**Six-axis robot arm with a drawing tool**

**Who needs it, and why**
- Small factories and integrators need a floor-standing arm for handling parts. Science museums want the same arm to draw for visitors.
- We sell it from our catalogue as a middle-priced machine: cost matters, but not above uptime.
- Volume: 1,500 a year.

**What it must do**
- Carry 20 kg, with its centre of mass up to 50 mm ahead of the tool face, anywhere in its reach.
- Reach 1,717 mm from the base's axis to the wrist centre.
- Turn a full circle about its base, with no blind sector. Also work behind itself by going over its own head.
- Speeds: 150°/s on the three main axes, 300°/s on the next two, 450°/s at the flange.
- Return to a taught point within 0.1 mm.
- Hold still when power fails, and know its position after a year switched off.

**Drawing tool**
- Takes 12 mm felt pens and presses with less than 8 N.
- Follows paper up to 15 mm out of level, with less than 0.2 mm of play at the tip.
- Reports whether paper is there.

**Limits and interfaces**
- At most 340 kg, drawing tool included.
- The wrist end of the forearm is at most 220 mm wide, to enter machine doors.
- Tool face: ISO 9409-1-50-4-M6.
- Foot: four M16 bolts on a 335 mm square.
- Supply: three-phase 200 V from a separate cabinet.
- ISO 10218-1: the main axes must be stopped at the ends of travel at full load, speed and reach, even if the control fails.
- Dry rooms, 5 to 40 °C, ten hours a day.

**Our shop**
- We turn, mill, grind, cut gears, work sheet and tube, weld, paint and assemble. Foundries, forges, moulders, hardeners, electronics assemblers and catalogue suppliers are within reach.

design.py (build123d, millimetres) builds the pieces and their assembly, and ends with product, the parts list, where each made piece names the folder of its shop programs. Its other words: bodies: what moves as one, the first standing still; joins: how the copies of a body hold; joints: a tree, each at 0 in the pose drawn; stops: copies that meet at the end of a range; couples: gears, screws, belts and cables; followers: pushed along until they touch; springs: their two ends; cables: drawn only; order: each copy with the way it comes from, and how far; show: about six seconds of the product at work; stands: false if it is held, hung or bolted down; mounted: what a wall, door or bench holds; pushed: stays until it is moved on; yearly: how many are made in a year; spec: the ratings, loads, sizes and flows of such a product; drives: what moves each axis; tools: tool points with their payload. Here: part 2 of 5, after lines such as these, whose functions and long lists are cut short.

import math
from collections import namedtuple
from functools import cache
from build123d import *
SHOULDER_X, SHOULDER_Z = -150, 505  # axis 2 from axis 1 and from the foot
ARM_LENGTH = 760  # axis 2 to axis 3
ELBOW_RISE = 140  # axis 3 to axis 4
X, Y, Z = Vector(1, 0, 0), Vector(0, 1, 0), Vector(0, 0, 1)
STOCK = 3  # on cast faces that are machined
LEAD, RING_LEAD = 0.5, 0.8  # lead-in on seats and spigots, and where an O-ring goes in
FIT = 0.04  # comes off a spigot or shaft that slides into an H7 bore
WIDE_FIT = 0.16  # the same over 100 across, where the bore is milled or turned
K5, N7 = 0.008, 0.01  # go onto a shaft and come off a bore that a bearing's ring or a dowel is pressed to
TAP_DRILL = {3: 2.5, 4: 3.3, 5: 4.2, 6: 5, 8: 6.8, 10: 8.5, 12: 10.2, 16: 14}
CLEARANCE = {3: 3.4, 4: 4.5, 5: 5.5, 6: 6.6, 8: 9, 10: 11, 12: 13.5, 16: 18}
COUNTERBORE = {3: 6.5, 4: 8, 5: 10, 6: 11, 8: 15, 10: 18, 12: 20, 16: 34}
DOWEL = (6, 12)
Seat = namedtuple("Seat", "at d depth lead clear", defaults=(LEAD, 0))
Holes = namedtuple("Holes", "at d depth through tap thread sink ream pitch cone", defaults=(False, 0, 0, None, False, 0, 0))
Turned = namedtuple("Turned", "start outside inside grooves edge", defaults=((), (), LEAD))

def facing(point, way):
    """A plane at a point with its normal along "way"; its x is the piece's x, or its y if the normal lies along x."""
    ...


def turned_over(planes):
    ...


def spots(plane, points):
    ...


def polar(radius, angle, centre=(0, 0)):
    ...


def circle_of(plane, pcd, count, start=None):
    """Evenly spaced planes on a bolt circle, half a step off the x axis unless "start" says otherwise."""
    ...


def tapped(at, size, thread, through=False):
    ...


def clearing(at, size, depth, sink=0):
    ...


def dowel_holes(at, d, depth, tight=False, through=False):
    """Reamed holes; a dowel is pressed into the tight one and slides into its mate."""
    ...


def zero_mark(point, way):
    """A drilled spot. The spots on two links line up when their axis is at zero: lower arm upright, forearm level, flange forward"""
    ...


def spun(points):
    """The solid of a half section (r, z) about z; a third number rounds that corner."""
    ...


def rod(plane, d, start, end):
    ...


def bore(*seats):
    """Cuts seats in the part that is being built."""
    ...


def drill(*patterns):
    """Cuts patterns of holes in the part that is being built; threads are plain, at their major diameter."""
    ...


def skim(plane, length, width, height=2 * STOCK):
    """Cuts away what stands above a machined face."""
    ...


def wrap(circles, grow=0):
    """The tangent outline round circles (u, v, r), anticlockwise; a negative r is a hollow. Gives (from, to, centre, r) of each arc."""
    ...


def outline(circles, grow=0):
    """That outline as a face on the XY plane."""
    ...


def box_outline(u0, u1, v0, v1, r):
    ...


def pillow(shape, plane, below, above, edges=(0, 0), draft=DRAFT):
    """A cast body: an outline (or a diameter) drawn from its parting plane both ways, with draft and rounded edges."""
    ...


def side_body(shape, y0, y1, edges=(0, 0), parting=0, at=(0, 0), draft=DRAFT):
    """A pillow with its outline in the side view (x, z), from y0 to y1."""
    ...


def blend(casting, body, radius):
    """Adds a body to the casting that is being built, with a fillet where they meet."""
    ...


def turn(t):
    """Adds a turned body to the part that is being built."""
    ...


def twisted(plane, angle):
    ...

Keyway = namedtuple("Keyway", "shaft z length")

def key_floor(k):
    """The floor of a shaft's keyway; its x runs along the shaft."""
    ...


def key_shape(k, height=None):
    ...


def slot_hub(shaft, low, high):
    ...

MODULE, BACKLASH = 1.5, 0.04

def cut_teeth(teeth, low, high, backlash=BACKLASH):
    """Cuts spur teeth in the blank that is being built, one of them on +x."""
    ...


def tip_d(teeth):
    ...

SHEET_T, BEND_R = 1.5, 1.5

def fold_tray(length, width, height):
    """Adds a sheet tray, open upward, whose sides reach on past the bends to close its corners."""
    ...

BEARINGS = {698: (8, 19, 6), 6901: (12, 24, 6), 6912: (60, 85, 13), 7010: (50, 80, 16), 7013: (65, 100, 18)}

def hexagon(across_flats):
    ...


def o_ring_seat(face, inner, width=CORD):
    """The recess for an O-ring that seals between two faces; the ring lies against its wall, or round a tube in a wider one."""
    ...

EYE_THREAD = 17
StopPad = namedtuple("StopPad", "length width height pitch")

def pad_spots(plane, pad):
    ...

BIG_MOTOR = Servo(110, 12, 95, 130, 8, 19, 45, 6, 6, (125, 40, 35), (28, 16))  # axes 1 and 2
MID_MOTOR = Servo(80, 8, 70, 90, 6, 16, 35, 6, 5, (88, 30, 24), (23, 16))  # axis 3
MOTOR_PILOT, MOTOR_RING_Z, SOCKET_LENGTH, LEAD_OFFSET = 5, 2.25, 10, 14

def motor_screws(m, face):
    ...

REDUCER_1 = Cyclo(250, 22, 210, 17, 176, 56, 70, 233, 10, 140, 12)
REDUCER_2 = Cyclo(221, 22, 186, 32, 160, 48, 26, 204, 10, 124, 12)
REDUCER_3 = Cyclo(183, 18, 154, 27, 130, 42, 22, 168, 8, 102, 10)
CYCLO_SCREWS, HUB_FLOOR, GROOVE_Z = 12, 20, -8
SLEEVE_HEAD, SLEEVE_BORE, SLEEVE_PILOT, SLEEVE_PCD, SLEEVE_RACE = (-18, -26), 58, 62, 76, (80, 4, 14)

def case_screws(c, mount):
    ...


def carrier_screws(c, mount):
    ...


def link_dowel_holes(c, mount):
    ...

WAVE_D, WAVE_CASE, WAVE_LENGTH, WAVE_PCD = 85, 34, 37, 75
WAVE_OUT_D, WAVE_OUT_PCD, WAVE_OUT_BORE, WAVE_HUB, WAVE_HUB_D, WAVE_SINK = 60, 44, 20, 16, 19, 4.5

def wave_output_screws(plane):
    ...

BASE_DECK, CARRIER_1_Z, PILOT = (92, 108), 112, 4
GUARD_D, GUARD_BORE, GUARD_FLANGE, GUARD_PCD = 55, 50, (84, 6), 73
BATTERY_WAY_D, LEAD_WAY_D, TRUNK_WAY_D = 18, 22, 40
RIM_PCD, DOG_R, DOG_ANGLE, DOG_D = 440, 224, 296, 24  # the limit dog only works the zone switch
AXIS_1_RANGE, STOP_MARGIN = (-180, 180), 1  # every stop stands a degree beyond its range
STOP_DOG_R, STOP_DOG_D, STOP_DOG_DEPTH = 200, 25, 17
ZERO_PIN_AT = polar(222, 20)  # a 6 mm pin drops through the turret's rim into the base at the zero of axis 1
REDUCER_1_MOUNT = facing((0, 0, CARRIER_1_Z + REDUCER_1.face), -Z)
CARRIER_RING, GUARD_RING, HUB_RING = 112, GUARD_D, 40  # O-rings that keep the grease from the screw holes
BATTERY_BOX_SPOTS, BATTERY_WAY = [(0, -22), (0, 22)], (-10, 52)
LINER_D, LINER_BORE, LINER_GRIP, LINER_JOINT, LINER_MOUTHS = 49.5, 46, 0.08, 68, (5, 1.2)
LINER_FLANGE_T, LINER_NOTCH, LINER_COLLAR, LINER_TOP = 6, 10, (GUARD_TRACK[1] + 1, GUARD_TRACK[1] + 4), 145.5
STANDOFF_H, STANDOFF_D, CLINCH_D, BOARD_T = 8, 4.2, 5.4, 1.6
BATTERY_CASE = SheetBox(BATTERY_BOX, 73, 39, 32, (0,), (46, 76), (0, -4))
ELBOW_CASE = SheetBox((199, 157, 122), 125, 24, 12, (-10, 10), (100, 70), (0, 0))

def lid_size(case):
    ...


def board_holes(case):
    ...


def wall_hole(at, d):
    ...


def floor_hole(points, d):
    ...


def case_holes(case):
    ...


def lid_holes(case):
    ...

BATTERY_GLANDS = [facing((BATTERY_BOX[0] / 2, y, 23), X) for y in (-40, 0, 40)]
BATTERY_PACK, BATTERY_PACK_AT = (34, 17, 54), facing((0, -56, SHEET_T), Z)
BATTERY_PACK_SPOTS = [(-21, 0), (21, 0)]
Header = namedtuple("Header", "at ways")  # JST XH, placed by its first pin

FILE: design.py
HEADER_PITCH = 2.5
SUPPLY_HEADER, ENCODER_HEADER, BATTERY_HEADER = Header((-12, 23), 3), Header((2, 23), 4), Header((2, -25), 2)  # on the backup board; each takes only its own lead
BATTERY_PACK_HOLES = floor_hole([(u, BATTERY_PACK_AT.origin.Y + v) for u, v in BATTERY_PACK_SPOTS], STANDOFF_D)
BATTERY_BOX_HOLES = [*case_holes(BATTERY_CASE), BATTERY_PACK_HOLES, wall_hole(BATTERY_GLANDS, 12.2), floor_hole(BATTERY_BOX_SPOTS, CLEARANCE[5]), floor_hole([BATTERY_WAY], BATTERY_WAY_D + 0.3)]

BOX_AT, MOUNT_H = (-106, 0, 228), 10
BOX_MOUNT_SPOTS = [(u, v) for u in (-56, 28) for v in (-26, 26)]
BOX_GLANDS = [facing((side * ELBOW_CASE.size[0] / 2, y, 53), side * X) for side, y in ((-1, 0), (1, 16), (1, -20))]
ELBOW_BOX_HOLES = [*case_holes(ELBOW_CASE), wall_hole(BOX_GLANDS, 16.2), floor_hole(BOX_MOUNT_SPOTS, CLEARANCE[6])]
LEAD_COUPLER, LEAD_COUPLER_OUT = (12, 4.5, 28), 35  # in the lead behind the box: diameter, cable, length; from the wall


def tray(size, holes):
    with BuildPart() as sheet:
        fold_tray(*size)
        drill(*holes)
    return sheet.part


def make_battery_box():
    return tray(BATTERY_CASE.size, BATTERY_BOX_HOLES)


def make_battery_lid():
    return tray(lid_size(BATTERY_CASE), lid_holes(BATTERY_CASE))


def make_elbow_box():
    return tray(ELBOW_CASE.size, ELBOW_BOX_HOLES)


def make_elbow_lid():
    return tray(lid_size(ELBOW_CASE), lid_holes(ELBOW_CASE))


def bare_board(case):
    with BuildPart() as board:
        with BuildSketch():
            Rectangle(*case.board)
            with Locations(*board_holes(case)):
                Circle(1.6, mode=Mode.SUBTRACT)
        extrude(amount=BOARD_T)
    return board.part


def make_backup_board():
    return bare_board(BATTERY_CASE)


def make_tool_board():  # its LED is a service lamp, read with the lid off
    return bare_board(ELBOW_CASE)


PACK_EAR = (STANDOFF_H - SHEET_T, STANDOFF_H - SHEET_T + 2.5)


@cache
def make_battery_pack():
    with BuildPart() as pack:
        with BuildSketch():
            SlotOverall(*BATTERY_PACK[:2])
        extrude(amount=BATTERY_PACK[2])
        with BuildSketch(Plane.XY.offset(PACK_EAR[0])):
            SlotCenterToCenter(2 * BATTERY_PACK_SPOTS[1][0], 8)
        extrude(amount=PACK_EAR[1] - PACK_EAR[0])
        drill(clearing(spots(Plane.XY.offset(PACK_EAR[1]), BATTERY_PACK_SPOTS), 3, 3))
    return pack.part


CATCH = (37, 22, 3)  # a plate under the two screws that hold the lid, with no lever


@cache
def make_catch():
    with BuildPart() as catch:
        with BuildSketch():
            RectangleRounded(*CATCH[:2], 2)
            with Locations(*[(x, 0) for x in ELBOW_CASE.catches]):
                Circle(CLEARANCE[4] / 2, mode=Mode.SUBTRACT)
        extrude(amount=CATCH[2])
    return catch.part


# ---------------------------------------------------------------- turret: the origin on axis 1, level with the foot

RIM_R, RIM_Z, RIM_TOP = 238, 166, 188
RIM_EDGE = 6  # cast on both edges; the faced underside runs out into the lower round, which leaves no sharp edge
DRUM_R, DECK_Z, TURRET_WALL = 195, 233, 13
HEAD_R, HEAD_Y = 128, (-15, 118)
HEAD_AT = (SHOULDER_X, SHOULDER_Z)
HEAD = [(*HEAD_AT, HEAD_R), (-233, 318, -46), (-166, 222, 20), (-80, 222, 20), (-8, 340, -50)]
HEAD_PAD, HEAD_PAD_HOLES = (-40, 24, 110, 152), (-20, 8)
NECK_POCKET = [(-152, 270, 20), (-116, 270, 20), (-96, 316, 20), (-96, 342, 20), (-152, 342, 20)]
HEAD_BOSS, HEAD_BOSS_D, HEAD_HOLE = (20, 90), 16, (-70, 15)
RIM_PAD, RIM_PAD_ANGLE = (24, 12, 9), 307  # width, reach and height of a pad at the drum's foot
NEAR_WALL_Y, FAR_WALL_Y, WALL_TOP = (-143, -134), (84, 98), 358
NEAR_WALL = [(-128, 216, 8), (126, 216, 8), (78, WALL_TOP - 8, 8), (-94, WALL_TOP - 8, 8)]
FAR_WALL = [(-70, 216, 8), (126, 216, 8), (84, WALL_TOP - 8, 8), (62, 392, -26), (-62, 580, 20)]
EYE_SPOTS, EYE_Z = [(73, -125), (82, 80)], WALL_TOP + 6
HUMP = [(112, 216, 14), (158, 216, 14), (146, 254, 26), (118, 270, 18)]
COLUMN_AT, SHELF_Z = (-148, -46), (314, 346)
EAR_R, EAR_D, EAR_ANGLES = 117, 44, (54, 128)
OUTPUT_Y = 130  # the faces of carriers 2 and 3
PINION_TEETH, CENTRE_TEETH, GEAR_ROOM_Z = 23, 77, 212
TRUNK_WAY = facing((-12, FAR_WALL_Y[1], 296), Y)
# Outside the far wall a bracket holds the clamp of the two trunks; inside it sits the clamp of the leads of motor 1
TURRET_BRACKET_AT, LEAD_CLAMP_AT = Vector(TRUNK_WAY.origin.X, FAR_WALL_Y[1], 271), facing((16, FAR_WALL_Y[0], 338), -Y)
TRUNK_BRACKET_SPOTS = [(-11, -26), (11, -26)]
AXIS_2_RANGE = (-155, 110)  # from upright, back is positive
# Against the lower arm, from square to it, up is positive. With axis 2 this covers the forearm's -165 to +255 from the horizontal.
AXIS_3_RANGE = (-80, 200)
# Just beyond each end of axis 2 a boss on the lower arm's edge meets a urethane pad on a horn of the turret
# Squeezed to half its height, in 6.5 degrees, a pad takes 760 J: the stretched arm with 20 kg brings 700 at full speed, rotor and fall included.
# The arm, tempered to T6, then bears 13 kN m, 110 MPa. "x" is the boss's face, "z" where the pad's middle meets it, both on the arm.
ArmStop = namedtuple("ArmStop", "angle pad x z boss")
FRONT_STOP, BACK_STOP = SHOULDER_STOPS = (
    ArmStop(AXIS_2_RANGE[0] - STOP_MARGIN, StopPad(110, 40, 40, 60), -114, 183, (124, 265)),
    ArmStop(AXIS_2_RANGE[1] + STOP_MARGIN, StopPad(90, 40, 50, 50), 37, 220, (170, 270)),
)
SHOULDER_PAD_Y, PAD_SLOT_W, PAD_SLOT_Y = 179, 20, 156  # each pad's seat is one side of a milled slot
HORN = [(62, 184, 12), (64, 325, 10), (-18, 357, 10), (-57, 325, 10), (-102, 224, 10), (-86, 184, 13), (-17, 312, -24), (40, 304, -10)]
HORN_Y = 199
RIM_RELIEF = box_outline(-RIM_R, -126, 148, RIM_R, 14)  # the arm clears the rim with the front pad fully squeezed


def pad_seat(stop):
    outward = X * math.copysign(1, stop.x)
    on_arm = facing(Vector(stop.x, SHOULDER_PAD_Y, stop.z) + outward * stop.pad.height, -outward)
    return Plane(Pos(SHOULDER_X, 0, SHOULDER_Z) * Rot(0, stop.angle, 0) * on_arm.location)


def pad_slot(stop):
    """The ends of the slot's centre line, on its floor."""
    return [pad_seat(stop).from_local_coords((PAD_SLOT_Y - SHOULDER_PAD_Y, side * (stop.pad.length / 2 + 2), PAD_SLOT_W / 2)) for side in (-1, 1)]


# Just beyond each end of axis 3 a lug on the lower arm meets a harder pad on a dowelled steel block: 210 J at half its height, for 190
# "ring": the radii that the pads span; "ends": where the lug then points, from +z toward +x; "screws" and "dowels": degrees from the block's middle, on the radius "fixed_at".
Stop = namedtuple("Stop", "ring lug pad ends fixed_at size screws dowel dowels")
STOP_T = 35
ELBOW_STOP = Stop((82, 128), 24, StopPad(46, 25, 35, 26), (180 - AXIS_3_RANGE[0] + STOP_MARGIN, 540 - AXIS_3_RANGE[1] - STOP_MARGIN), 124, 10, (-7.5, 7.5), (10, 40), (0,))


def stop_spots(stop, plane, angles):
    return spots(plane, [polar(stop.fixed_at, sum(stop.ends) / 2 - 90 + angle) for angle in angles])


def stop_seat_holes(stop, face):
    """What holds the block in its casting."""
    d, length = stop.dowel
    return [tapped(stop_spots(stop, face, stop.screws), stop.size, 21), dowel_holes(stop_spots(stop, face, stop.dowels), d, length / 2 + 1, True)]


MOTOR_1_FACE = facing((0, -(PINION_TEETH + CENTRE_TEETH) * MODULE / 2, 238), Z)
MOTOR_2_FACE = facing((SHOULDER_X, -20, SHOULDER_Z), -Y)
REDUCER_2_MOUNT = facing((SHOULDER_X, OUTPUT_Y - REDUCER_2.face, SHOULDER_Z), Y)
HEAD_RIM = facing((SHOULDER_X, HEAD_Y[1], SHOULDER_Z), Y)
STRAP_SPOTS, STRAP_T = [(-83, 338), (-65, 338)], 8
# Each cycloidal reducer is filled at its motor's side; the old grease leaves through its carrier, at the other.
GREASE_PORTS = [facing((x, 30, z), (x - SHOULDER_X, 0, z - SHOULDER_Z)) for x, z in (polar(EAR_R + EAR_D / 2 - 1, a, HEAD_AT) for a in EAR_ANGLES)]
DECK_PORTS = spots(Plane.XY.offset(DECK_Z + 1), [polar(72, angle) for angle in (35, 100)])
RIM_FACE = facing((0, 0, RIM_Z), -Z)
DOG_SPIGOT = (16, 4)
SEAL_1 = (GUARD_D, 70, 8)

TURRET_SEATS = {
    "rim": Seat(RIM_FACE, 2 * RIM_R + 4, 0, 0, 3 * STOCK),
    "flange 1": Seat(REDUCER_1_MOUNT, 276, 0, 0, 3 * STOCK),
    "case 1": Seat(REDUCER_1_MOUNT, REDUCER_1.body_d, REDUCER_1.back + 2, 1),
    "dog": Seat(facing((*polar(DOG_R, DOG_ANGLE), RIM_Z), -Z), DOG_SPIGOT[0], DOG_SPIGOT[1] + 0.5),
    "stop dog": Seat(facing((0, -STOP_DOG_R, RIM_Z), -Z), STOP_DOG_D, STOP_DOG_DEPTH),
    "ceiling": Seat(facing((0, 0, GEAR_ROOM_Z), -Z), 80, 0, 0, 2 * STOCK),
    "seal": Seat(facing((0, 0, GEAR_ROOM_Z), -Z), SEAL_1[1], SEAL_1[2]),
    "guard": Seat(facing((0, 0, GEAR_ROOM_Z), -Z), GUARD_D + 2, BASE_DECK[0] + LINER_COLLAR[1] - GEAR_ROOM_Z, 0),
    "liner": Seat(facing((0, 0, BASE_DECK[0] + LINER_COLLAR[1]), -Z), LINER_D, 14),
    "pinion": Seat(facing((*tuple(MOTOR_1_FACE.origin)[:2], GEAR_ROOM_Z), -Z), 44, 24, 0, 2 * STOCK),
    "motor 1": Seat(MOTOR_1_FACE, BIG_MOTOR.pilot, MOTOR_PILOT + 1, RING_LEAD),
    "flange 2": Seat(HEAD_RIM, REDUCER_2.flange_d + 3, HEAD_Y[1] - REDUCER_2_MOUNT.origin.Y, 0),
    "case 2": Seat(REDUCER_2_MOUNT, REDUCER_2.body_d, REDUCER_2.back + 2, 1),
    "pad 2": Seat(MOTOR_2_FACE, 166, 0, 0, 2 * STOCK),
    "motor 2": Seat(MOTOR_2_FACE, BIG_MOTOR.pilot, MOTOR_PILOT + 1, RING_LEAD),
    "input 2": Seat(MOTOR_2_FACE.offset(-MOTOR_PILOT - 1), 44, 22, 0),
    "trunk": Seat(TRUNK_WAY, TRUNK_WAY_D, FAR_WALL_Y[1] - FAR_WALL_Y[0] + 1, 0, 1),
}
TURRET_HOLES = {
    "rim": tapped(circle_of(RIM_FACE, RIM_PCD, 12, 0), 6, RIM_TOP - RIM_Z, True),
    "dog": tapped([TURRET_SEATS["dog"].at.offset(-TURRET_SEATS["dog"].depth)], 6, 10),
    "case 1": tapped(case_screws(REDUCER_1, REDUCER_1_MOUNT), REDUCER_1.case_screw, 20),
    "motor 1": tapped(motor_screws(BIG_MOTOR, MOTOR_1_FACE), BIG_MOTOR.screw, 15),
    "case 2": tapped(case_screws(REDUCER_2, REDUCER_2_MOUNT), REDUCER_2.case_screw, 20),
    "stop pads": tapped([p for stop in SHOULDER_STOPS for p in pad_spots(pad_seat(stop), stop.pad)], 5, 8),
    "bracket": tapped([facing(TURRET_BRACKET_AT + (x, 0, z), Y) for x, z in TRUNK_BRACKET_SPOTS], 6, FAR_WALL_Y[1] - FAR_WALL_Y[0], True),
    "lead clamp": tapped([LEAD_CLAMP_AT], 5, 12),
    "head": tapped(spots(MOTOR_2_FACE, [HEAD_HOLE]), 6, 10),
    "motor 2": tapped(motor_screws(BIG_MOTOR, MOTOR_2_FACE), BIG_MOTOR.screw, 15),
    "eyes": tapped([facing((*p, EYE_Z), Z) for p in EYE_SPOTS], 10, EYE_THREAD + 3),
    "strap": clearing(spots(facing((0, NEAR_WALL_Y[0], 0), -Y), STRAP_SPOTS), 5, NEAR_WALL_Y[1] - NEAR_WALL_Y[0]),
    "ties": Holes(spots(facing((0, FAR_WALL_Y[0], 0), -Y), [(-6, 430), (22, 385)]), 6.6, FAR_WALL_Y[1] - FAR_WALL_Y[0], True),
    "wall": tapped(spots(facing((0, NEAR_WALL_Y[0], 0), -Y), [(-45, 254), (15, 254), (15, 340)]), 6, NEAR_WALL_Y[1] - NEAR_WALL_Y[0], True),
    "pad": tapped([facing((SHOULDER_X + x, 27, SHOULDER_Z + HEAD_PAD[3] - 0.6), Z) for x in HEAD_PAD_HOLES], 8, 14),
    "zero 1": dowel_holes([facing((*ZERO_PIN_AT, RIM_Z), -Z)], 6, RIM_TOP - RIM_Z, through=True),
    "zero 2": zero_mark((SHOULDER_X - HEAD_R + 2.9, 110, SHOULDER_Z), -X),
    "grease": Holes(GREASE_PORTS, TAP_DRILL[10], 52, False, 10, 14),
    "deck grease": Holes(DECK_PORTS, TAP_DRILL[10], 26, False, 10, 14),
}


@cache
def turret_blank():
    """The outside of the casting, parted on the middle plane."""
    pad = BIG_MOTOR.frame / 2
    with BuildPart() as turret:
        add(spun([(0, RIM_Z - 7), (RIM_R, RIM_Z - 2, RIM_EDGE), (RIM_R, RIM_TOP, RIM_EDGE), (DRUM_R, RIM_TOP, 8), (DRUM_R - 2, DECK_Z - 2, 14), (0, DECK_Z + 3)]))
        blend(turret, side_body(NEAR_WALL, *NEAR_WALL_Y, (5, 3), parting=NEAR_WALL_Y[1] - 3.5), 8)
        blend(turret, side_body(HEAD, *HEAD_Y, (12, 2)), 5)
        blend(turret, side_body(160, MOTOR_2_FACE.origin.Y - STOCK, 0, (3, 0), at=HEAD_AT), 4)
        blend(turret, side_body(box_outline(*HEAD_PAD, 6), -6, 60, (4, 4), at=HEAD_AT), 4)  # a pad for the user's fittings
        for angle in EAR_ANGLES:
            add(side_body(EAR_D, -8, 70, (6, 8), at=polar(EAR_R, angle, HEAD_AT)))
        add(side_body(FAR_WALL, *FAR_WALL_Y, (0, 5), parting=FAR_WALL_Y[0]))
        add(side_body(HORN, FAR_WALL_Y[0], HORN_Y, (0, 3), parting=FAR_WALL_Y[0]))
        add(side_body(HEAD_BOSS_D, HEAD_Y[0] - 4, 0, (1, 0), at=tuple(Vector(HEAD_AT) + HEAD_BOSS)))
        add(Rot(0, 0, RIM_PAD_ANGLE) * pillow(box_outline(DRUM_R - 8, DRUM_R + RIM_PAD[1], -RIM_PAD[0] / 2, RIM_PAD[0] / 2, 4), Plane.XY.offset(RIM_TOP - 1), 0, RIM_PAD[2] + 1, (0, 2)))
        extrude(Plane.XY.offset(RIM_Z - 10) * outline(RIM_RELIEF), DECK_Z - RIM_Z, dir=Z, mode=Mode.SUBTRACT)
        add(side_body(HUMP, -52, 52, (10, 10)))
        with Locations(*EYE_SPOTS):
            add(spun([(0, 222), (14, 222), (14, EYE_Z, 1), (0, EYE_Z)]))
        with Locations(COLUMN_AT):
            add(spun([(0, 222), (35, 222), (39, SHELF_Z[0] - 14, 12), (53, SHELF_Z[0], 6), (53, SHELF_Z[1], 6), (0, SHELF_Z[1])]))
        add(pillow(box_outline(-pad, pad, -pad, pad, 12), MOTOR_1_FACE.offset(-10), 0, 10 + STOCK))
        add(side_body(NECK_POCKET, 8, HEAD_Y[1] + 5, (10, 0), HEAD_Y[1] + 5), mode=Mode.SUBTRACT)
        flange_r, case_r, back = REDUCER_2.flange_d / 2 - 2, REDUCER_2.body_d / 2 - STOCK, REDUCER_2_MOUNT.origin.Y
        room = [(0, 6 - back), (case_r - 2, 6 - back, 8), (case_r, STOCK), (flange_r - 1, STOCK), (flange_r, 50), (0, 50)]
        add(REDUCER_2_MOUNT * spun(room), mode=Mode.SUBTRACT)
    return turret.part


@cache
def turret_room():
    """The cored underside: the gear room, the ring pocket round it, and the hollows of column and hump."""
    low, boss_z, top = RIM_Z - 10, REDUCER_1_MOUNT.origin.Z - STOCK, DECK_Z - TURRET_WALL
    gear_r, skirt_r = REDUCER_1.body_d / 2 - 4, DRUM_R - TURRET_WALL
    with BuildPart() as room:
        add(spun([(0, low), (skirt_r, low), (skirt_r - 2, top, 8), (135, top, 8), (133, boss_z), (gear_r, boss_z), (gear_r - 1, GEAR_ROOM_Z + 0.5, 3), (39.5, GEAR_ROOM_Z + 0.5), (37, GEAR_ROOM_Z - STOCK), (0, GEAR_ROOM_Z - STOCK)]))
        with Locations(COLUMN_AT):
            add(spun([(0, top - 10), (20, top - 10), (18, SHELF_Z[1] - 16, 12), (0, SHELF_Z[1] - 16)]))
        add(pillow(box_outline(136, 160, -36, 36, 10), Plane.XY.offset(top - 10), 0, 54, (0, 8)))
    return room.part


MOTOR_1_PAD = (MOTOR_1_FACE, BIG_MOTOR.frame + 4, BIG_MOTOR.frame + 4)


def make_turret():
    with BuildPart() as turret:
        add(turret_blank())
        add(turret_room(), mode=Mode.SUBTRACT)
        skim(*MOTOR_1_PAD)
        with BuildSketch(Plane.XZ.offset(-PAD_SLOT_Y)):
            for a, b in map(pad_slot, SHOULDER_STOPS):
                SlotCenterPoint(((a.X + b.X) / 2, (a.Z + b.Z) / 2), (b.X, b.Z), PAD_SLOT_W)
        extrude(amount=-HORN_Y, mode=Mode.SUBTRACT)
        bore(*TURRET_SEATS.values())
        drill(*TURRET_HOLES.values())
    return turret.part


CENTRE_GEAR = Turned(0, [(tip_d(CENTRE_TEETH), 14)], [(SLEEVE_PILOT, 14)])
CENTRE_GEAR_HOLES = clearing(circle_of(Plane.XY.offset(8.5), SLEEVE_PCD, 6), 5, 8.5, 6)
PINION_FACE = 16
PINION = Turned(BIG_MOTOR.shoulder, [(30, BIG_MOTOR.reach + 0.5 - PINION_FACE), (tip_d(PINION_TEETH), BIG_MOTOR.reach + 0.5)], [(BIG_MOTOR.shaft + 0.02, BIG_MOTOR.reach + 0.5)])


def make_centre_gear():
    with BuildPart() as gear:
        turn(CENTRE_GEAR)
        cut_teeth(CENTRE_TEETH, 0, CENTRE_GEAR.outside[0][1])
        drill(CENTRE_GEAR_HOLES)
    return gear.part


def make_pinion():
    (_, low), (_, high) = PINION.outside
    with BuildPart() as pinion:
        turn(PINION)
        cut_teeth(PINION_TEETH, low, high)
        slot_hub(BIG_MOTOR.shaft, PINION.start, high)
    return pinion.part


STRAP_KNEE, STRAP_TIP, STRAP_W = (-108, 386), (-11, 487), 22
STRAP_THREADS = tapped(spots(Plane.XY.offset(STRAP_T), [*STRAP_SPOTS, STRAP_TIP]), 5, STRAP_T, True)
CLAMP_AT, CLAMP_BORE, CLAMP_T = (8, 505), 25, 14


def strap_flat():
    way = [STRAP_SPOTS[1], STRAP_SPOTS[0], STRAP_KNEE, STRAP_TIP]
    with BuildSketch() as flat:
        for a, b in zip(way, way[1:]):
            SlotCenterPoint((Vector(a) + Vector(b)) / 2, b, STRAP_W)
    return flat.sketch


def make_harness_strap():
    with BuildPart() as strap:
        extrude(strap_flat(), STRAP_T, dir=Z)
        drill(STRAP_THREADS)
    return strap.part


@cache
def make_cable_clamp():
    """Drawn about its screw."""
    eye = (CLAMP_AT[0] - STRAP_TIP[0], CLAMP_AT[1] - STRAP_TIP[1])
    with BuildPart() as clamp:
        extrude(outline([(0, 0, 8), (*eye, CLAMP_BORE / 2 + 3)]), CLAMP_T, dir=-Z)
        add(rod(facing((*eye, 0), -Z), CLAMP_BORE, 0, CLAMP_T), mode=Mode.SUBTRACT)
        drill(clearing([Plane.XY], 5, CLAMP_T))
    return clamp.part


def stop_faces(stop):
    """The ends of a stop block, where its pads stand."""
    faces = []
    for angle, side in zip(stop.ends, (1, -1)):
        outward, toward = Vector(polar(1, angle - 90)), Vector(polar(side, angle))
        middle = outward * sum(stop.ring) / 2 + toward * (stop.lug / 2 + stop.pad.height)
        faces.append(Plane(tuple(middle + Z * (STOP_T - stop.pad.width / 2)), x_dir=Z, z_dir=-toward))
    return faces


def stop_holes(stop):
    seat = STOP_T - stop.size - 1
    return {
        "screws": clearing(stop_spots(stop, Plane.XY.offset(seat), stop.screws), stop.size, seat, stop.size + 1.5),
        "dowels": dowel_holes(stop_spots(stop, Plane.XY.offset(STOP_T), stop.dowels), stop.dowel[0], STOP_T, through=True),
        "pads": tapped([p for face in stop_faces(stop) for p in pad_spots(face, stop.pad)], 5, 8),
    }


def stop_flat(stop):
    with BuildSketch() as flat:
        Circle(round(math.hypot(stop.ring[1], stop.lug / 2 + stop.pad.height + 10)))
        Circle(math.floor(math.hypot(stop.ring[0], stop.lug / 2 + stop.pad.height)), mode=Mode.SUBTRACT)
        for face in stop_faces(stop):
            split(bisect_by=face, keep=Keep.BOTTOM)
    return flat.sketch


def make_elbow_stop_block():
    with BuildPart() as steel:
        extrude(stop_flat(ELBOW_STOP), STOP_T, dir=Z)
        drill(*stop_holes(ELBOW_STOP).values())
    return steel.part


DOG_SEAT, DOG_H = 4, 13
DOG = Turned(-DOG_SPIGOT[1], [(DOG_SPIGOT[0] - FIT, 0), (DOG_D, DOG_H)], [(CLEARANCE[6], DOG_SEAT), (COUNTERBORE[6], DOG_H)])
STOP_DOG = Turned(-STOP_DOG_DEPTH, [(STOP_DOG_D + 0.03, DOG_H)], edge=1)


def make_limit_dog():
    with BuildPart() as dog:
        turn(DOG)
    return dog.part


def make_stop_dog():
    with BuildPart() as dog:
        turn(STOP_DOG)
    return dog.part


# ---------------------------------------------------------------- lower arm: the origin on axis 2, z along it, x toward its back

ARM_Y, ARM_PARTING, ARM_WALL = (156, 236), 172, 10
ARM_HUB_R, ARM_BACK = (109, 103), 31
ARM = [(0, 0, ARM_HUB_R[0]), (ARM_BACK + 90, 165, -90), (ARM_BACK + 140, 578, -140), (0, ARM_LENGTH, ARM_HUB_R[1])]
ARM_HUBS = [(0, REDUCER_2), (ARM_LENGTH, REDUCER_3)]
CAP_Y, CAP_D, CAP_PCD, WINDOW_D = 242, 184, 170, 156
ARM_INSIDE = facing((0, ARM_Y[0], 0), -Y)
ARM_PADS, ARM_PAD_D, ARM_PAD_H = [(-86, 197), (8, 213), (-84, 503)], 26, 4
ARM_LUG, ARM_LUG_Y = (ARM_LENGTH - ELBOW_STOP.ring[1] - 2, ARM_LENGTH - 70), 128  # for the stop of axis 3: from z, to z
ARM_BOSS_Y, ARM_BACKING = (158, 204), 8  # behind the lug the wall is so much thicker
ARM_PLATE_PAD = box_outline(-97, -82, 230, 272, 3)
LOAD_RING_T, LOAD_RING_RIMS = 6, (15, 10)  # steel rings spread the carrier screws' preload over the hubs' floors
ARM_SLOTS = [((-39, 250), 36, 14, 90), ((-39, 448), 36, 14, 90), ((-32, 167), 28, 12, 0)]  # centre, length, width, angle
ARM_HOLLOWS, ARM_HOLLOW_D = [(-69, 547), (-7, 545), (-64, 616), (-5, 606)], 46
ARM_VENTS = [(-20, 283), (-18, 415), (2, 485), (-74, 448)]

ARM_FACES = [Seat(facing((0, OUTPUT_Y - PILOT, z), -Y), c.carrier_d + 24, 0, 0, 2 * STOCK) for z, c in ARM_HUBS]
ARM_PILOTS = [Seat(facing((0, OUTPUT_Y - PILOT, z), -Y), c.carrier_d, PILOT) for z, c in ARM_HUBS]
ARM_RING_SEATS = [o_ring_seat(facing((0, OUTPUT_Y, z), -Y), HUB_RING) for z, _ in ARM_HUBS]
ARM_DIMPLES = [Seat(p, ARM_HOLLOW_D, 2.5, 0) for p in spots(ARM_INSIDE, ARM_HOLLOWS)]
CAP_SEATS = [facing((0, CAP_Y, z), Y) for z, _ in ARM_HUBS]
ARM_RIMS = [Seat(p, CAP_D + 10, 0, 0, 2 * STOCK) for p in CAP_SEATS]
ARM_WINDOWS = [Seat(p, WINDOW_D, 18) for p in CAP_SEATS]
ARM_FLOORS = [Seat(facing((0, OUTPUT_Y + HUB_FLOOR, z), Y), c.carrier_pcd + 22, 0, 0, 2 * STOCK) for z, c in ARM_HUBS]
CARRIER_MOUNTS = [facing((0, OUTPUT_Y - c.face, z), Y) for z, c in ARM_HUBS]
ARM_EARTH = twisted(facing((-24, OUTPUT_Y + HUB_FLOOR, -20), Y), 180)

ARM_HOLES = {
    "vents": Holes(spots(ARM_INSIDE, ARM_VENTS), 6.6, ARM_Y[1] - ARM_Y[0], True),
    "pads": tapped(spots(ARM_INSIDE.offset(ARM_PAD_H), ARM_PADS), 8, ARM_PAD_H + ARM_WALL, True),
    "carrier 2": clearing(carrier_screws(REDUCER_2, CARRIER_MOUNTS[0]), REDUCER_2.carrier_screw, HUB_FLOOR),
    "carrier 3": clearing(carrier_screws(REDUCER_3, CARRIER_MOUNTS[1]), REDUCER_3.carrier_screw, HUB_FLOOR),
    "dowels 2": link_dowel_holes(REDUCER_2, CARRIER_MOUNTS[0]),
    "dowels 3": link_dowel_holes(REDUCER_3, CARRIER_MOUNTS[1]),
    "outlets": tapped([floor.at for floor in ARM_FLOORS], 10, HUB_FLOOR, True),
    "earth": tapped([ARM_EARTH], 6, 11),
    "zero 2": zero_mark((-ARM_HUB_R[0], ARM_PARTING, 0), -X),
    "zero 3": zero_mark((ARM_HUB_R[1], ARM_PARTING, ARM_LENGTH), X),
    "caps": tapped([p for seat in CAP_SEATS for p in circle_of(seat, CAP_PCD, 6)], 5, 11),
}


@cache
def arm_blank():
    with BuildPart() as arm:
        add(side_body(ARM, *ARM_Y, (9, 24), ARM_PARTING))
        for z, c in ARM_HUBS:
            add(side_body(c.carrier_d + 22, OUTPUT_Y - PILOT - STOCK, ARM_PARTING, (2, 0), ARM_PARTING, (0, z)))
            add(side_body(CAP_D + 4, ARM_PARTING, CAP_Y + STOCK, (0, 2), ARM_PARTING, (0, z)))
        for at in ARM_PADS:
            add(side_body(ARM_PAD_D, ARM_Y[0] - ARM_PAD_H, ARM_Y[0] + 8, (1.5, 0), ARM_Y[0] + 8, at, 4))
        add(side_body(ARM_PLATE_PAD, ARM_Y[0] - 2, ARM_Y[0] + 8, (1, 0), ARM_Y[0] + 8))
        add(side_body(box_outline(-ELBOW_STOP.lug / 2 - 1, ELBOW_STOP.lug / 2 + 1, *ARM_LUG, 4), ARM_LUG_Y, ARM_Y[0] + 8, (2, 0), ARM_Y[0] + 8, draft=2))
        for stop in SHOULDER_STOPS:
            add(side_body(box_outline(*sorted((stop.x, stop.x - math.copysign(15, stop.x))), *stop.boss, 6), *ARM_BOSS_Y, (3, 3), ARM_PARTING))
    return arm.part


@cache
def arm_room():
    """The cored hollow, which the harness runs through."""
    with BuildPart() as room:
        add(side_body([(u, v, r - ARM_WALL) for u, v, r in ARM], ARM_Y[0] + ARM_WALL, ARM_Y[1] - ARM_WALL, (4, 14), ARM_PARTING))
        backing = box_outline(-ELBOW_STOP.lug - 8, ELBOW_STOP.lug + 8, ARM_LUG[0] - 10, ARM_LUG[1], 10)
        add(side_body(backing, ARM_Y[0], ARM_Y[0] + ARM_WALL + ARM_BACKING, (0, 5), ARM_Y[0]), mode=Mode.SUBTRACT)
        for z, c in ARM_HUBS:
            floor, cup_r = OUTPUT_Y + HUB_FLOOR + 2, c.carrier_pcd / 2 + 14
            add(facing((0, 0, z), Y) * spun([(0, floor), (cup_r, floor, 2), (cup_r + 1, ARM_PARTING), (0, ARM_PARTING)]))
            add(rod(facing((0, 0, z), Y), WINDOW_D - 2 * STOCK, ARM_PARTING + 10, CAP_Y + 10))
    return room.part


def make_lower_arm():
    with BuildPart() as arm:
        add(arm_blank())
        add(arm_room(), mode=Mode.SUBTRACT)
        bore(*ARM_FACES, *ARM_PILOTS, *ARM_RING_SEATS, *ARM_DIMPLES, *ARM_RIMS, *ARM_WINDOWS, *ARM_FLOORS)
        with BuildSketch(ARM_INSIDE.offset(1)):
            for centre, length, width, angle in ARM_SLOTS:
                with Locations(centre):
                    SlotOverall(length, width, rotation=angle)
        extrude(amount=-ARM_WALL - 2, mode=Mode.SUBTRACT)
        drill(*ARM_HOLES.values())
    return arm.part


def load_ring_flat(c):
    with BuildSketch() as flat:
        Circle(c.carrier_pcd / 2 + LOAD_RING_RIMS[1])
        Circle(c.carrier_pcd / 2 - LOAD_RING_RIMS[0], mode=Mode.SUBTRACT)
        with PolarLocations(c.carrier_pcd / 2, CYCLO_SCREWS, 180 / CYCLO_SCREWS):
            Circle(CLEARANCE[c.carrier_screw] / 2, mode=Mode.SUBTRACT)
    return flat.sketch


def load_ring(c):
    with BuildPart() as steel:
        extrude(load_ring_flat(c), LOAD_RING_T)
    return steel.part


def make_shoulder_load_ring():
    return load_ring(REDUCER_2)


def make_elbow_load_ring():
    return load_ring(REDUCER_3)


CAP_T, CAP_CROWN, CAP_WALL, CAP_SPIGOT = 7, 20, 10, 4
CAP_SCREWS = circle_of(Plane.XY.offset(CAP_T), CAP_PCD, 6)
CAP_HOLES = clearing(CAP_SCREWS, 5, CAP_T)
CAP_WAY = Holes([Plane.XY.offset(CAP_CROWN)], TRUNK_WAY_D, CAP_WALL, True)
CAP_TURNED = [(WINDOW_D / 2 - 12, -CAP_SPIGOT), ((WINDOW_D - WIDE_FIT) / 2 - LEAD, -CAP_SPIGOT), ((WINDOW_D - WIDE_FIT) / 2, LEAD - CAP_SPIGOT), ((WINDOW_D - WIDE_FIT) / 2, 0), (CAP_D / 2 + 2, 0)]


@cache
def cap_blank():
    r, low, inner = CAP_D / 2, -CAP_SPIGOT - 2, CAP_CROWN - CAP_WALL
    with BuildPart() as cap:
        add(spun([(0, inner), (40, inner, 40), (WINDOW_D / 2 - 6.4, 0, 3), (WINDOW_D / 2 - 6, low), (WINDOW_D / 2 + 2, low), (WINDOW_D / 2 + 2.3, -2), (r, -2), (r - 0.4, CAP_T, 2), (r - 16, CAP_T, 4), (44, CAP_CROWN, 50), (0, CAP_CROWN)]))
    return cap.part


def make_arm_cap():
    with BuildPart() as cap:
        add(cap_blank())
        add(spun([*CAP_TURNED, (CAP_TURNED[-1][0], -10), (CAP_TURNED[0][0], -10)]), mode=Mode.SUBTRACT)
        drill(CAP_HOLES, CAP_WAY)
    return cap.part


# ---------------------------------------------------------------- elbow: the origin on axis 3

HUB_R, HUB_Y, HUB_WALL = 110, (-45, 118), 13
TUBE_R, TUBE_X, REAR_WALL_X, END_STOCK = 71, (-236, 2), -18, 5.5
GUSSET = [(-190, 94, 16), (-141, 2, -28), (-94, -44, 16), (-64, -90, 16), (20, -40, 16), (-24, 110, 16)]
GUSSET_ROOM = [(-140, 74, 8), (-102, 42, 8), (-60, 42, 8), (-60, 84, 8)]
GEAR_BULGE, BULGE_Y = box_outline(-76, TUBE_X[1] + 26, 88, 226, 22), 126
ROLL_TEETH, DRIVE_ANGLE = 50, 21.6
DRIVE_AT = polar(ROLL_TEETH * MODULE, DRIVE_ANGLE, (0, ELBOW_RISE))
FRONT_BEARING_X, REAR_BEARING_X = -232, -142
STEP_Z, BOX_PAD_Z = 100, BOX_AT[2] - MOUNT_H
STEP_WALL = 10  # between the milled step and the hub's room
ROLL_CAP_PCD, ROLL_PILOTS = 127, (108, 90)  # the cap's two pilots in the tube
FRONT_SEAL, REAR_SEAL = (75, 100, 10), (40, 52, 7)
BAFFLE, BAFFLE_Y, BAFFLE_SEAL = (150, 9), 39, (30, 42, 7)  # closes the grease room just behind reducer 3
BAFFLE_TRACK = (BAFFLE_SEAL[0], 101)  # on the input gear, whose teeth pass the lip with 4.8 to spare all round
# The trunks cross the lower arm's plane in the one sector that the arm never enters, held there by a bracket
CROSSING, CROSSING_PAD, CROSSING_Y = (-180, 152), (-203, -157, 99, 131), 76
TRUNK_CLAMP = (48, 14, 26)
TRUNK_BRACKET_AT = Vector(CROSSING[0], CROSSING_Y, CROSSING[1] - TRUNK_CLAMP[2] / 2)

ROLL_AXIS = facing((0, 0, ELBOW_RISE), X)
TUBE_FRONT = facing((TUBE_X[0], 0, ELBOW_RISE), -X)
ELBOW_REAR = facing((TUBE_X[1], 0, 0), X)
MOTOR_3_FACE = facing((0, -48, 0), -Y)
REDUCER_3_MOUNT = facing((0, OUTPUT_Y - REDUCER_3.face, 0), Y)
FILLER = facing((-34, -TUBE_R - 1, 134), -Y)
DRIVE_PLATE_SPOTS = [(-46, 120), (-40, 180), (12, 200), (34, 110), (112, 208), (113, 124)]
MESH_PIVOT, MESH_POST, MESH_DOWEL = (30, 214), (-56, 146), (6, 20)  # two dowels in the housing, by which the drive plate is set
HUB_FACE = facing((0, HUB_Y[1], 0), Y)
STOP_BOSS = [  # round the block's screws, with a wide root in the hub
    (p.origin.X, p.origin.Z, r) for at, angles, r in ((ELBOW_STOP.fixed_at - 2, ELBOW_STOP.screws[::-1], 17.5), (HUB_R - 4, (-16, 16), 12))
    for p in stop_spots(ELBOW_STOP._replace(fixed_at=at), HUB_FACE, angles)
]
BOX_MOUNTS = spots(facing((*BOX_AT[:2], BOX_PAD_Z - 0.4), Z), BOX_MOUNT_SPOTS)
PAD, PAD_SCREWS = (62, 84, 12), [(0, -17), (0, 17)]


def slope_plane():
    """The middle of the gusset's slanted face."""
    (_, a, _, _), (b, _, _, _) = wrap(GUSSET)[:2]
    a, b = Vector(a[0], 0, a[1]), Vector(b[0], 0, b[1])
    return Plane((a + b) / 2, x_dir=Y, z_dir=Y.cross(b - a))


ELBOW_SEATS = {
    "flange 3": Seat(facing((0, HUB_Y[1], 0), Y), REDUCER_3.flange_d + 3, HUB_Y[1] - REDUCER_3_MOUNT.origin.Y, 0, 1),
    "case 3": Seat(REDUCER_3_MOUNT, REDUCER_3.body_d, REDUCER_3.back + 2, 1),
    "baffle": Seat(REDUCER_3_MOUNT.offset(-REDUCER_3.back - 2), BAFFLE[0], REDUCER_3_MOUNT.origin.Y - REDUCER_3.back - 2 - BAFFLE_Y),
    "stop": Seat(stop_spots(ELBOW_STOP, HUB_FACE, [0])[0], 96, 0, 0, 2 * STOCK),
    "pad 3": Seat(MOTOR_3_FACE, 116, 0, 0, 2 * STOCK),
    "motor 3": Seat(MOTOR_3_FACE, MID_MOTOR.pilot, MOTOR_PILOT + 1, RING_LEAD),
    "input 3": Seat(MOTOR_3_FACE.offset(-MOTOR_PILOT - 1), 36, 18, 0),
    "filler": Seat(FILLER, 46, 0, 0, 2 * STOCK),
    "front": Seat(TUBE_FRONT, 2 * TUBE_R + 4, 0, 0, 2 * STOCK),
    "front pilot": Seat(TUBE_FRONT, ROLL_PILOTS[0], 30, 1),
    "rear pilot": Seat(facing((REAR_BEARING_X - 4, 0, ELBOW_RISE), -X), ROLL_PILOTS[1], 23, 1, 1),
    "seal": Seat(facing((TUBE_X[1], 0, ELBOW_RISE), X), REAR_SEAL[1], REAR_SEAL[2]),
    "reducer 4": Seat(facing((TUBE_X[1], *DRIVE_AT), X), WAVE_D + 4, WAVE_CASE, 0),
}
CLAMPING = spots(HUB_FACE, [polar(100.5, angle) for angle in (30, 120, 180, 300)])  # for the mill's fixture, through ribs, clear of the grease
HUB_PORTS = [facing((x, 53, z), (x, 0, z)) for x, z in (polar(HUB_R - 1.4, angle) for angle in (15, 285))]
ELBOW_HOLES = {
    "case 3": tapped(case_screws(REDUCER_3, REDUCER_3_MOUNT), REDUCER_3.case_screw, 19),
    "clamping": clearing(CLAMPING, 6, HUB_Y[1] - HUB_Y[0]),
    "grease": Holes(HUB_PORTS, TAP_DRILL[10], 36, False, 10, 14),
    **dict(zip(("stop", "stop dowels"), stop_seat_holes(ELBOW_STOP, HUB_FACE))),
    "mesh dowels": dowel_holes(spots(ELBOW_REAR, [MESH_PIVOT, MESH_POST]), MESH_DOWEL[0], MESH_DOWEL[1] / 2 + 1, True),
    "crossing": tapped([facing(TRUNK_BRACKET_AT + (x, 0, z), Y) for x, z in TRUNK_BRACKET_SPOTS], 6, 12),
    "side": tapped([facing((-35, -52.5, 92), (0, -52.5, 92 - ELBOW_RISE))], 6, 8),
    "fittings": tapped([facing((-78, HUB_Y[0], -52), -Y), facing((-180, -67.5, 118), (0, -67.5, 118 - ELBOW_RISE))], 5, 6),
    "zero": zero_mark((HUB_R - 2.9, 110, 0), X),
    "motor 3": tapped(motor_screws(MID_MOTOR, MOTOR_3_FACE), MID_MOTOR.screw, 14),
    "filler": Holes([FILLER], 18.5, 18, True, 20, 18, pitch=1.5),
    "cap": tapped(circle_of(TUBE_FRONT, ROLL_CAP_PCD, 6), 5, 12),
    "plate": tapped(spots(ELBOW_REAR, DRIVE_PLATE_SPOTS), 6, 12),
    "mounts": tapped(BOX_MOUNTS, 6, 12),
    "pad": tapped(spots(slope_plane(), PAD_SCREWS), 5, 12),
}
ELBOW_STEP = (facing((TUBE_X[1], 30, STEP_Z + 70), X), 220, 140, 60)


@cache
def elbow_blank():
    with BuildPart() as elbow:
        add(side_body(2 * HUB_R, *HUB_Y, (14, 3)))
        blend(elbow, side_body(GUSSET, -43, 60, (12, 12)), 8)
        ends = side_body(box_outline(TUBE_X[0] - END_STOCK, TUBE_X[1] + END_STOCK, 40, 260, 5), -80, 130)
        add([side_body(GEAR_BULGE, 0, BULGE_Y, (0, 18)) & ends, rod(ROLL_AXIS, 2 * TUBE_R, TUBE_X[0] - 10, TUBE_X[1] + 10) & ends])
        add(side_body(110, MOTOR_3_FACE.origin.Y - STOCK, 0, (2, 0)))
        add(side_body(STOP_BOSS, 0, HUB_Y[1] + STOCK, (0, 1.5)))
        add(side_body(box_outline(*CROSSING_PAD, 6), 0, CROSSING_Y, (0, 2)))
        add(side_body(42, FILLER.origin.Y - STOCK, -40, (2, 0), -40, (FILLER.origin.X, FILLER.origin.Z)))
        for x in sorted({p.origin.X for p in BOX_MOUNTS}):
            add(side_body(box_outline(x - 13, x + 13, 170, BOX_PAD_Z + 0.3, 4), -40, 40, (3, 3)))
    return elbow.part


@cache
def hub_room():
    """The cored room of reducer 3. Behind its flange it widens into hub and gusset, between four ribs; its roof is flat under the milled step."""
    flange_r, case_r, floor = REDUCER_3.flange_d / 2 - 2, REDUCER_3.body_d / 2 - STOCK, MOTOR_3_FACE.origin.Y + 22
    low = floor - REDUCER_3_MOUNT.origin.Y
    with BuildPart() as room:
        add(side_body(2 * (HUB_R - HUB_WALL), floor, BAFFLE_Y - 5, (8, 8)))
        split(bisect_by=Plane.XY.offset(STEP_Z - STEP_WALL), keep=Keep.BOTTOM)
        add(side_body(GUSSET_ROOM, floor + 2, BAFFLE_Y - 7, (6, 6)))
        add(rod(ROLL_AXIS, 2 * TUBE_R + 1, *TUBE_X), mode=Mode.SUBTRACT)
        for p in CLAMPING:
            x, z = p.origin.X, p.origin.Z
            add(side_body([(0.88 * x, 0.88 * z, 8), (1.05 * x, 1.05 * z, 8)], floor - 2, 60), mode=Mode.SUBTRACT)
        add(REDUCER_3_MOUNT * spun([(0, low), (case_r - 3, low), (case_r, STOCK), (flange_r - 1, STOCK), (flange_r, 60), (0, 60)]))
    return room.part


@cache
def elbow_room():
    """The cored bore of axis 4, with the room for its gears."""
    front, wall = TUBE_X[0] + ELBOW_SEATS["front pilot"].depth - 1, REAR_BEARING_X - 4
    seats, way, reducer = [d / 2 - STOCK for d in ROLL_PILOTS], REAR_SEAL[0] / 2 + 3, ELBOW_SEATS["reducer 4"]
    with BuildPart() as room:
        add(ROLL_AXIS * spun([
            (0, TUBE_X[0] - 10), (seats[0], TUBE_X[0] - 10), (seats[0], front), (59, front, 5), (59, wall, 5), (seats[1], wall), (seats[1], wall + 22),
            (56, wall + 22, 5), (56, REAR_WALL_X, 5), (way, REAR_WALL_X), (way, TUBE_X[1] + 10), (0, TUBE_X[1] + 10),
        ]))
        add([rod(reducer.at, reducer.d, -60, STOCK - reducer.depth), rod(reducer.at, reducer.d - 2 * STOCK, -reducer.depth, 10)])
        add(side_body(box_outline(-58, REAR_WALL_X - 2, 103, 150, 8), 30, 102, (6, 6), 60))
    return room.part


def make_elbow_housing():
    with BuildPart() as elbow:
        add(elbow_blank())
        add([hub_room(), elbow_room()], mode=Mode.SUBTRACT)
        skim(*ELBOW_STEP)
        bore(*ELBOW_SEATS.values())
        drill(*ELBOW_HOLES.values())
    return elbow.part


@cache
def make_filler_plug():
    with BuildPart() as plug:
        add(spun([(0, -12), (10, -12), (10, 0), (17, 0), (17, 8, 2), (0, 8)]))
        extrude(Pos(0, 0, 8) * hexagon(10), 6, dir=-Z, mode=Mode.SUBTRACT)
    return plug.part


@cache
def make_elbow_pad():
    with BuildPart() as pad:
        add(pillow(box_outline(-PAD[1] / 2, PAD[1] / 2, -PAD[0] / 2, PAD[0] / 2, 6), Plane.XY, 0, PAD[2], (0, 3), 6))
        drill(clearing(spots(Plane.XY.offset(PAD[2] / 2), PAD_SCREWS), 5, PAD[2] / 2, PAD[2]))
    return pad.part


BAFFLE_DISC = Turned(0, [(BAFFLE[0] + 0.08, BAFFLE[1])], [(BAFFLE_SEAL[0] + 4, BAFFLE[1] - BAFFLE_SEAL[2]), (BAFFLE_SEAL[1], BAFFLE[1])])


def make_grease_baffle():
    with BuildPart() as baffle:
        turn(BAFFLE_DISC)
    return baffle.part


# The brackets on turret and elbow are drawn flat side up: y counts from the face that they are screwed to, z from the clamps' feet.
TRUNK_BRACKET, TRUNK_BRACKET_T, TRUNK_BRACKET_R = (48, 172, 36), 4, 4  # width, reach, foot
TRUNK_CLAMP_Y = (88, 160)
TRUNK_D, LEAD_D, TRUNK_ASIDE = (16, 10), (13, 6.5), (13, -10)  # power and signals: the trunks, the leads of motors 1 and 2, and where they lie in the clamps
TRUNK_BRACKET_HOLES = clearing([facing((x, TRUNK_BRACKET_T, z), Y) for x, z in TRUNK_BRACKET_SPOTS], 6, TRUNK_BRACKET_T)
TRUNK_BRACKET_THREADS = tapped(spots(Plane.XY, [(0, y) for y in TRUNK_CLAMP_Y]), 5, TRUNK_BRACKET_T, True)


def make_trunk_bracket():
    (width, reach, foot), t = TRUNK_BRACKET, TRUNK_BRACKET_T
    with BuildPart() as bracket:
        with BuildSketch(Plane.YZ) as section:
            Polygon((0, 0), (0, -foot), (t, -foot), (t, -t), (reach, -t), (reach, 0), align=None)
            fillet(section.vertices().sort_by_distance((0, 0, 0))[0], TRUNK_BRACKET_R + t)
            fillet(section.vertices().sort_by_distance((t, -t, 0))[0], TRUNK_BRACKET_R)
        extrude(amount=width / 2, both=True)
        drill(TRUNK_BRACKET_HOLES, TRUNK_BRACKET_THREADS)
    return bracket.part


@cache
def make_twin_clamp(sizes):
    """Its two halves are drawn as one"""
    with BuildPart() as clamp:
        with BuildSketch():
            RectangleRounded(*TRUNK_CLAMP[:2], 2)
        extrude(amount=TRUNK_CLAMP[2])
        add([rod(facing((x, 0, TRUNK_CLAMP[2] / 2), Y), d, -10, 10) for d, x in zip(sizes, TRUNK_ASIDE)], mode=Mode.SUBTRACT)
        drill(clearing([Plane.XY.offset(TRUNK_CLAMP[2])], 5, TRUNK_CLAMP[2]))
    return clamp.part


# The roll shaft and what sits on it are drawn along z, which is the elbow's x
# The roll cap is a steel cartridge with two angular-contact bearings, back to back. The lock nut preloads them on the bench; then the whole slides into the housing.
ROLL_FLANGE, ROLL_FLANGE_D, ROLL_PCD, ROLL_BORE = (-264, -252), 108, 94, 25
ROLL_NUT, ROLL_NUT_X = (50, 1.5, 70, 14), REAR_BEARING_X + BEARINGS[7010][2]  # thread, pitch, outside, length
ROLL_RELIEF = (47.5, ROLL_NUT_X - 2, ROLL_NUT_X + 2)
# The gears are case-hardened; at peak torque their flanks bear 1,240 MPa of the 1,500 that such steel endures. The roll gear is shrunk on.
# Their own backlash, 0.12, leaves room for runout, warp and heat. A scissor gear beside the roll gear takes it up: twelve bent spring pins
# press it on the drive gear's other flanks with 44 N m, more than the rated torque.
ROLL_GEAR_X, ROLL_GEAR_BORE, ROLL_GEAR_GRIP, ROLL_GEAR_FACE, GEAR_FACE, ROLL_BACKLASH = (-72, -40), 42, 0.03, 14, 22, 0.06
SCISSOR_END = ROLL_GEAR_X[1] + GEAR_FACE - ROLL_GEAR_FACE
SCISSOR_PIN, SCISSOR_PINS, SCISSOR_PCD, SCISSOR_GRIP, SCISSOR_LEVER = (3, 32), 12, 58, 9, 20  # each is pressed so deep into the hub, and bends freely so far beyond
SCISSOR_WIND, SCISSOR_PLAY = 1.3, 0.3  # degrees by which the scissor gear's holes lag the pins when the teeth are in line; a pin's play in its hole
SCISSOR_ROOM = 4.5  # the counterbore in which a pin bends
MESH_TAKE_UP = math.degrees((ROLL_BACKLASH - 0.005) / (ROLL_TEETH * MODULE / 2))  # from the middle of the backlash to a film of grease
ROLL_KEY = Keyway(ROLL_GEAR_BORE, sum(ROLL_GEAR_X) / 2, 28)
CIRCLIPS = {60: (57, 68, 2), 42: (39.5, 49, 1.75), 11: (10.5, 14.5, 1)}  # DIN 471: groove, outside, thickness


def clip_groove(shaft, z):
    return CIRCLIPS[shaft][0], z, z + CIRCLIPS[shaft][2] + 0.1


ROLL_SHAFT = Turned(
    ROLL_FLANGE[0],
    [(ROLL_FLANGE_D - WIDE_FIT, ROLL_FLANGE[1]), (FRONT_SEAL[0], FRONT_BEARING_X), (BEARINGS[7013][0] + K5, FRONT_BEARING_X + BEARINGS[7013][2] + 2), (57, REAR_BEARING_X - 2),
     (BEARINGS[7010][0] + K5, ROLL_NUT_X), (ROLL_NUT[0], ROLL_NUT_X + ROLL_NUT[3] + 2), (47, ROLL_GEAR_X[0]), (ROLL_GEAR_BORE + ROLL_GEAR_GRIP, ROLL_GEAR_X[1] - 0.5),
     (ROLL_GEAR_BORE - FIT, SCISSOR_END + 6), (REAR_SEAL[0], 16)],
    [(ROLL_BORE, 16)],
    [ROLL_RELIEF, clip_groove(ROLL_GEAR_BORE, SCISSOR_END)],
)
ROLL_SHAFT_HOLES = clearing(circle_of(Plane.XY.offset(ROLL_FLANGE[0] + 5.5), ROLL_PCD, 8), 6, 5.5, 7)
ROLL_SHAFT_DOWEL = dowel_holes(circle_of(facing((0, 0, ROLL_FLANGE[0]), -Z), ROLL_PCD, 1, 0), DOWEL[0], ROLL_FLANGE[1] - ROLL_FLANGE[0], through=True)
ROLL_GEAR = Turned(ROLL_GEAR_X[0], [(68, ROLL_GEAR_X[1] - ROLL_GEAR_FACE), (tip_d(ROLL_TEETH), ROLL_GEAR_X[1])], [(ROLL_GEAR_BORE, ROLL_GEAR_X[1])])
# The holes of both gears are blind, which shuts the pins in.
ROLL_GEAR_HOLES = dowel_holes(circle_of(Plane.XY.offset(ROLL_GEAR_X[1] - SCISSOR_LEVER), SCISSOR_PCD, SCISSOR_PINS), SCISSOR_PIN[0], SCISSOR_GRIP + 0.5, True)._replace(
    sink=(SCISSOR_ROOM, SCISSOR_LEVER)
)
SCISSOR_GEAR = Turned(ROLL_GEAR_X[1], [(tip_d(ROLL_TEETH), SCISSOR_END - 0.1)], [(ROLL_GEAR_BORE, SCISSOR_END - 0.1)])
SCISSOR_HOLES = Holes(
    turned_over(circle_of(Plane.XY.offset(ROLL_GEAR_X[1]), SCISSOR_PCD, SCISSOR_PINS, 180 / SCISSOR_PINS - SCISSOR_WIND)), SCISSOR_PIN[0] + SCISSOR_PLAY,
    SCISSOR_PIN[1] - SCISSOR_GRIP - SCISSOR_LEVER + 0.3,
)
DRIVE_GEAR = Turned(-4, [(WAVE_OUT_BORE + K5, 0), (tip_d(ROLL_TEETH), GEAR_FACE)])
DRIVE_GEAR_WAY = Holes([Plane.XY.offset(GEAR_FACE)], 5, GEAR_FACE - DRIVE_GEAR.start, True)
DRIVE_GEAR_HOLES = clearing(wave_output_screws(Plane.XY.offset(8)), 5, 8, GEAR_FACE - 7)
ROLL_CAP_D, ROLL_CAP_T = 138, 14
ROLL_CAP_X = (TUBE_X[0] - ROLL_CAP_T, ROLL_NUT_X + 3)
ROLL_CAP = Turned(
    ROLL_CAP_X[0], [(ROLL_CAP_D, TUBE_X[0]), (ROLL_PILOTS[0] - WIDE_FIT, FRONT_BEARING_X + 28), (ROLL_PILOTS[1] - FIT, ROLL_CAP_X[1])],
    [(BEARINGS[7013][1] - N7, FRONT_BEARING_X + BEARINGS[7013][2]), (88, FRONT_BEARING_X + BEARINGS[7013][2] + 3), (72, REAR_BEARING_X), (BEARINGS[7010][1] - N7, ROLL_CAP_X[1])], edge=1,
)
# The free forearm is rolled to bring each screw's line clear of the fork.
ROLL_CAP_HOLES = clearing(circle_of(facing((0, 0, ROLL_CAP_X[0]), -Z), ROLL_CAP_PCD, 6), 5, ROLL_CAP_T)
ROLL_CAP_MARK = zero_mark((0, ROLL_CAP_D / 2, TUBE_X[0] - ROLL_CAP_T / 2), Y)._replace(depth=0.8)  # shallow, for a screw hole lies under it


@cache
def make_roll_nut():
    thread, _, outside, length = ROLL_NUT
    with BuildPart() as nut:
        turn(Turned(0, [(59, 1), (outside, length)], [(thread, length)]))
        with PolarLocations(outside / 2, 4):
            Box(5, 6, 3 * length, mode=Mode.SUBTRACT)
    return nut.part


def make_roll_shaft():
    with BuildPart() as shaft:
        turn(ROLL_SHAFT)
        add(key_floor(ROLL_KEY) * key_shape(ROLL_KEY), mode=Mode.SUBTRACT)
        drill(ROLL_SHAFT_HOLES, ROLL_SHAFT_DOWEL)
    return shaft.part


def make_roll_gear():
    with BuildPart() as gear:
        turn(ROLL_GEAR)
        cut_teeth(ROLL_TEETH, ROLL_GEAR_X[1] - ROLL_GEAR_FACE, ROLL_GEAR_X[1], ROLL_BACKLASH)
        slot_hub(ROLL_GEAR_BORE, *ROLL_GEAR_X)
        drill(ROLL_GEAR_HOLES)
    return gear.part


def make_scissor_gear():
    with BuildPart() as gear:
        turn(SCISSOR_GEAR)
        cut_teeth(ROLL_TEETH, ROLL_GEAR_X[1], SCISSOR_END, ROLL_BACKLASH)
        drill(SCISSOR_HOLES)
    return gear.part


@cache
def make_scissor_spring():
    """Straight when free; as it sits, the scissor gear's hole bends it 0.4 aside, with 125 N and 950 MPa."""
    d, length = SCISSOR_PIN
    aside = SCISSOR_PCD / 2 * math.radians(SCISSOR_WIND - 2 * MESH_TAKE_UP) - SCISSOR_PLAY / 2
    radius = SCISSOR_LEVER**2 / (2 * aside)
    with BuildPart() as pin:
        Cylinder(d / 2, SCISSOR_GRIP, align=(Align.CENTER, Align.CENTER, Align.MIN))
        revolve(pin.faces().sort_by(Axis.Z)[-1], Axis((0, -radius, SCISSOR_GRIP), X), math.degrees((length - SCISSOR_GRIP) / radius))
    return pin.part


def make_drive_gear():
    with BuildPart() as gear:
        turn(DRIVE_GEAR)
        cut_teeth(ROLL_TEETH, 0, GEAR_FACE, ROLL_BACKLASH)
        drill(DRIVE_GEAR_HOLES, DRIVE_GEAR_WAY)
    return gear.part


def make_roll_cap():
    with BuildPart() as cap:
        turn(ROLL_CAP)
        drill(ROLL_CAP_HOLES, ROLL_CAP_MARK)
    return cap.part


# The drive plate is drawn flat: its x is the elbow's y, its y the elbow's z.
# It goes on swung out about one dowel; a jack screw that bears on the other then brings the gears into mesh, which winds the scissor gear
COVER_FLANGE_Y, LUG_NOTCH = (-73, 138), (125, 141)  # the lower arm's lug passes the notch
DRIVE_PLATE_Z, DRIVE_PLATE_T, WAVE_RECESS = (103, 245), 12, 3
DRIVE_PLATE = [
    (LUG_NOTCH[0] - 10, DRIVE_PLATE_Z[0] + 10, 10), (LUG_NOTCH[0] + 10, LUG_NOTCH[1] - 10, -10),
    *box_outline(*COVER_FLANGE_Y, LUG_NOTCH[1], DRIVE_PLATE_Z[1], 10)[:2], *box_outline(*COVER_FLANGE_Y, *DRIVE_PLATE_Z, 10)[2:],
]
REAR_COVER_SPOTS = [*((-65, z) for z in (116, 174, 232)), *((130, z) for z in (154, 193, 232))]
BLOCK_AT, BLOCK, BLOCK_SPOTS, BLOCK_FOOT = (-14, 200), (56, 60, 34), ((0, -20), (10, 22)), 5
BLOCK_WING = (20, 118, 6, 30)  # it takes the trunks' plugs, above motor 4
BLOCK_SNOUT = ((-12, 12), 19, 76)  # place, diameter and length of the socket and plug of the harness of axis 4, which reach out through the rear cover
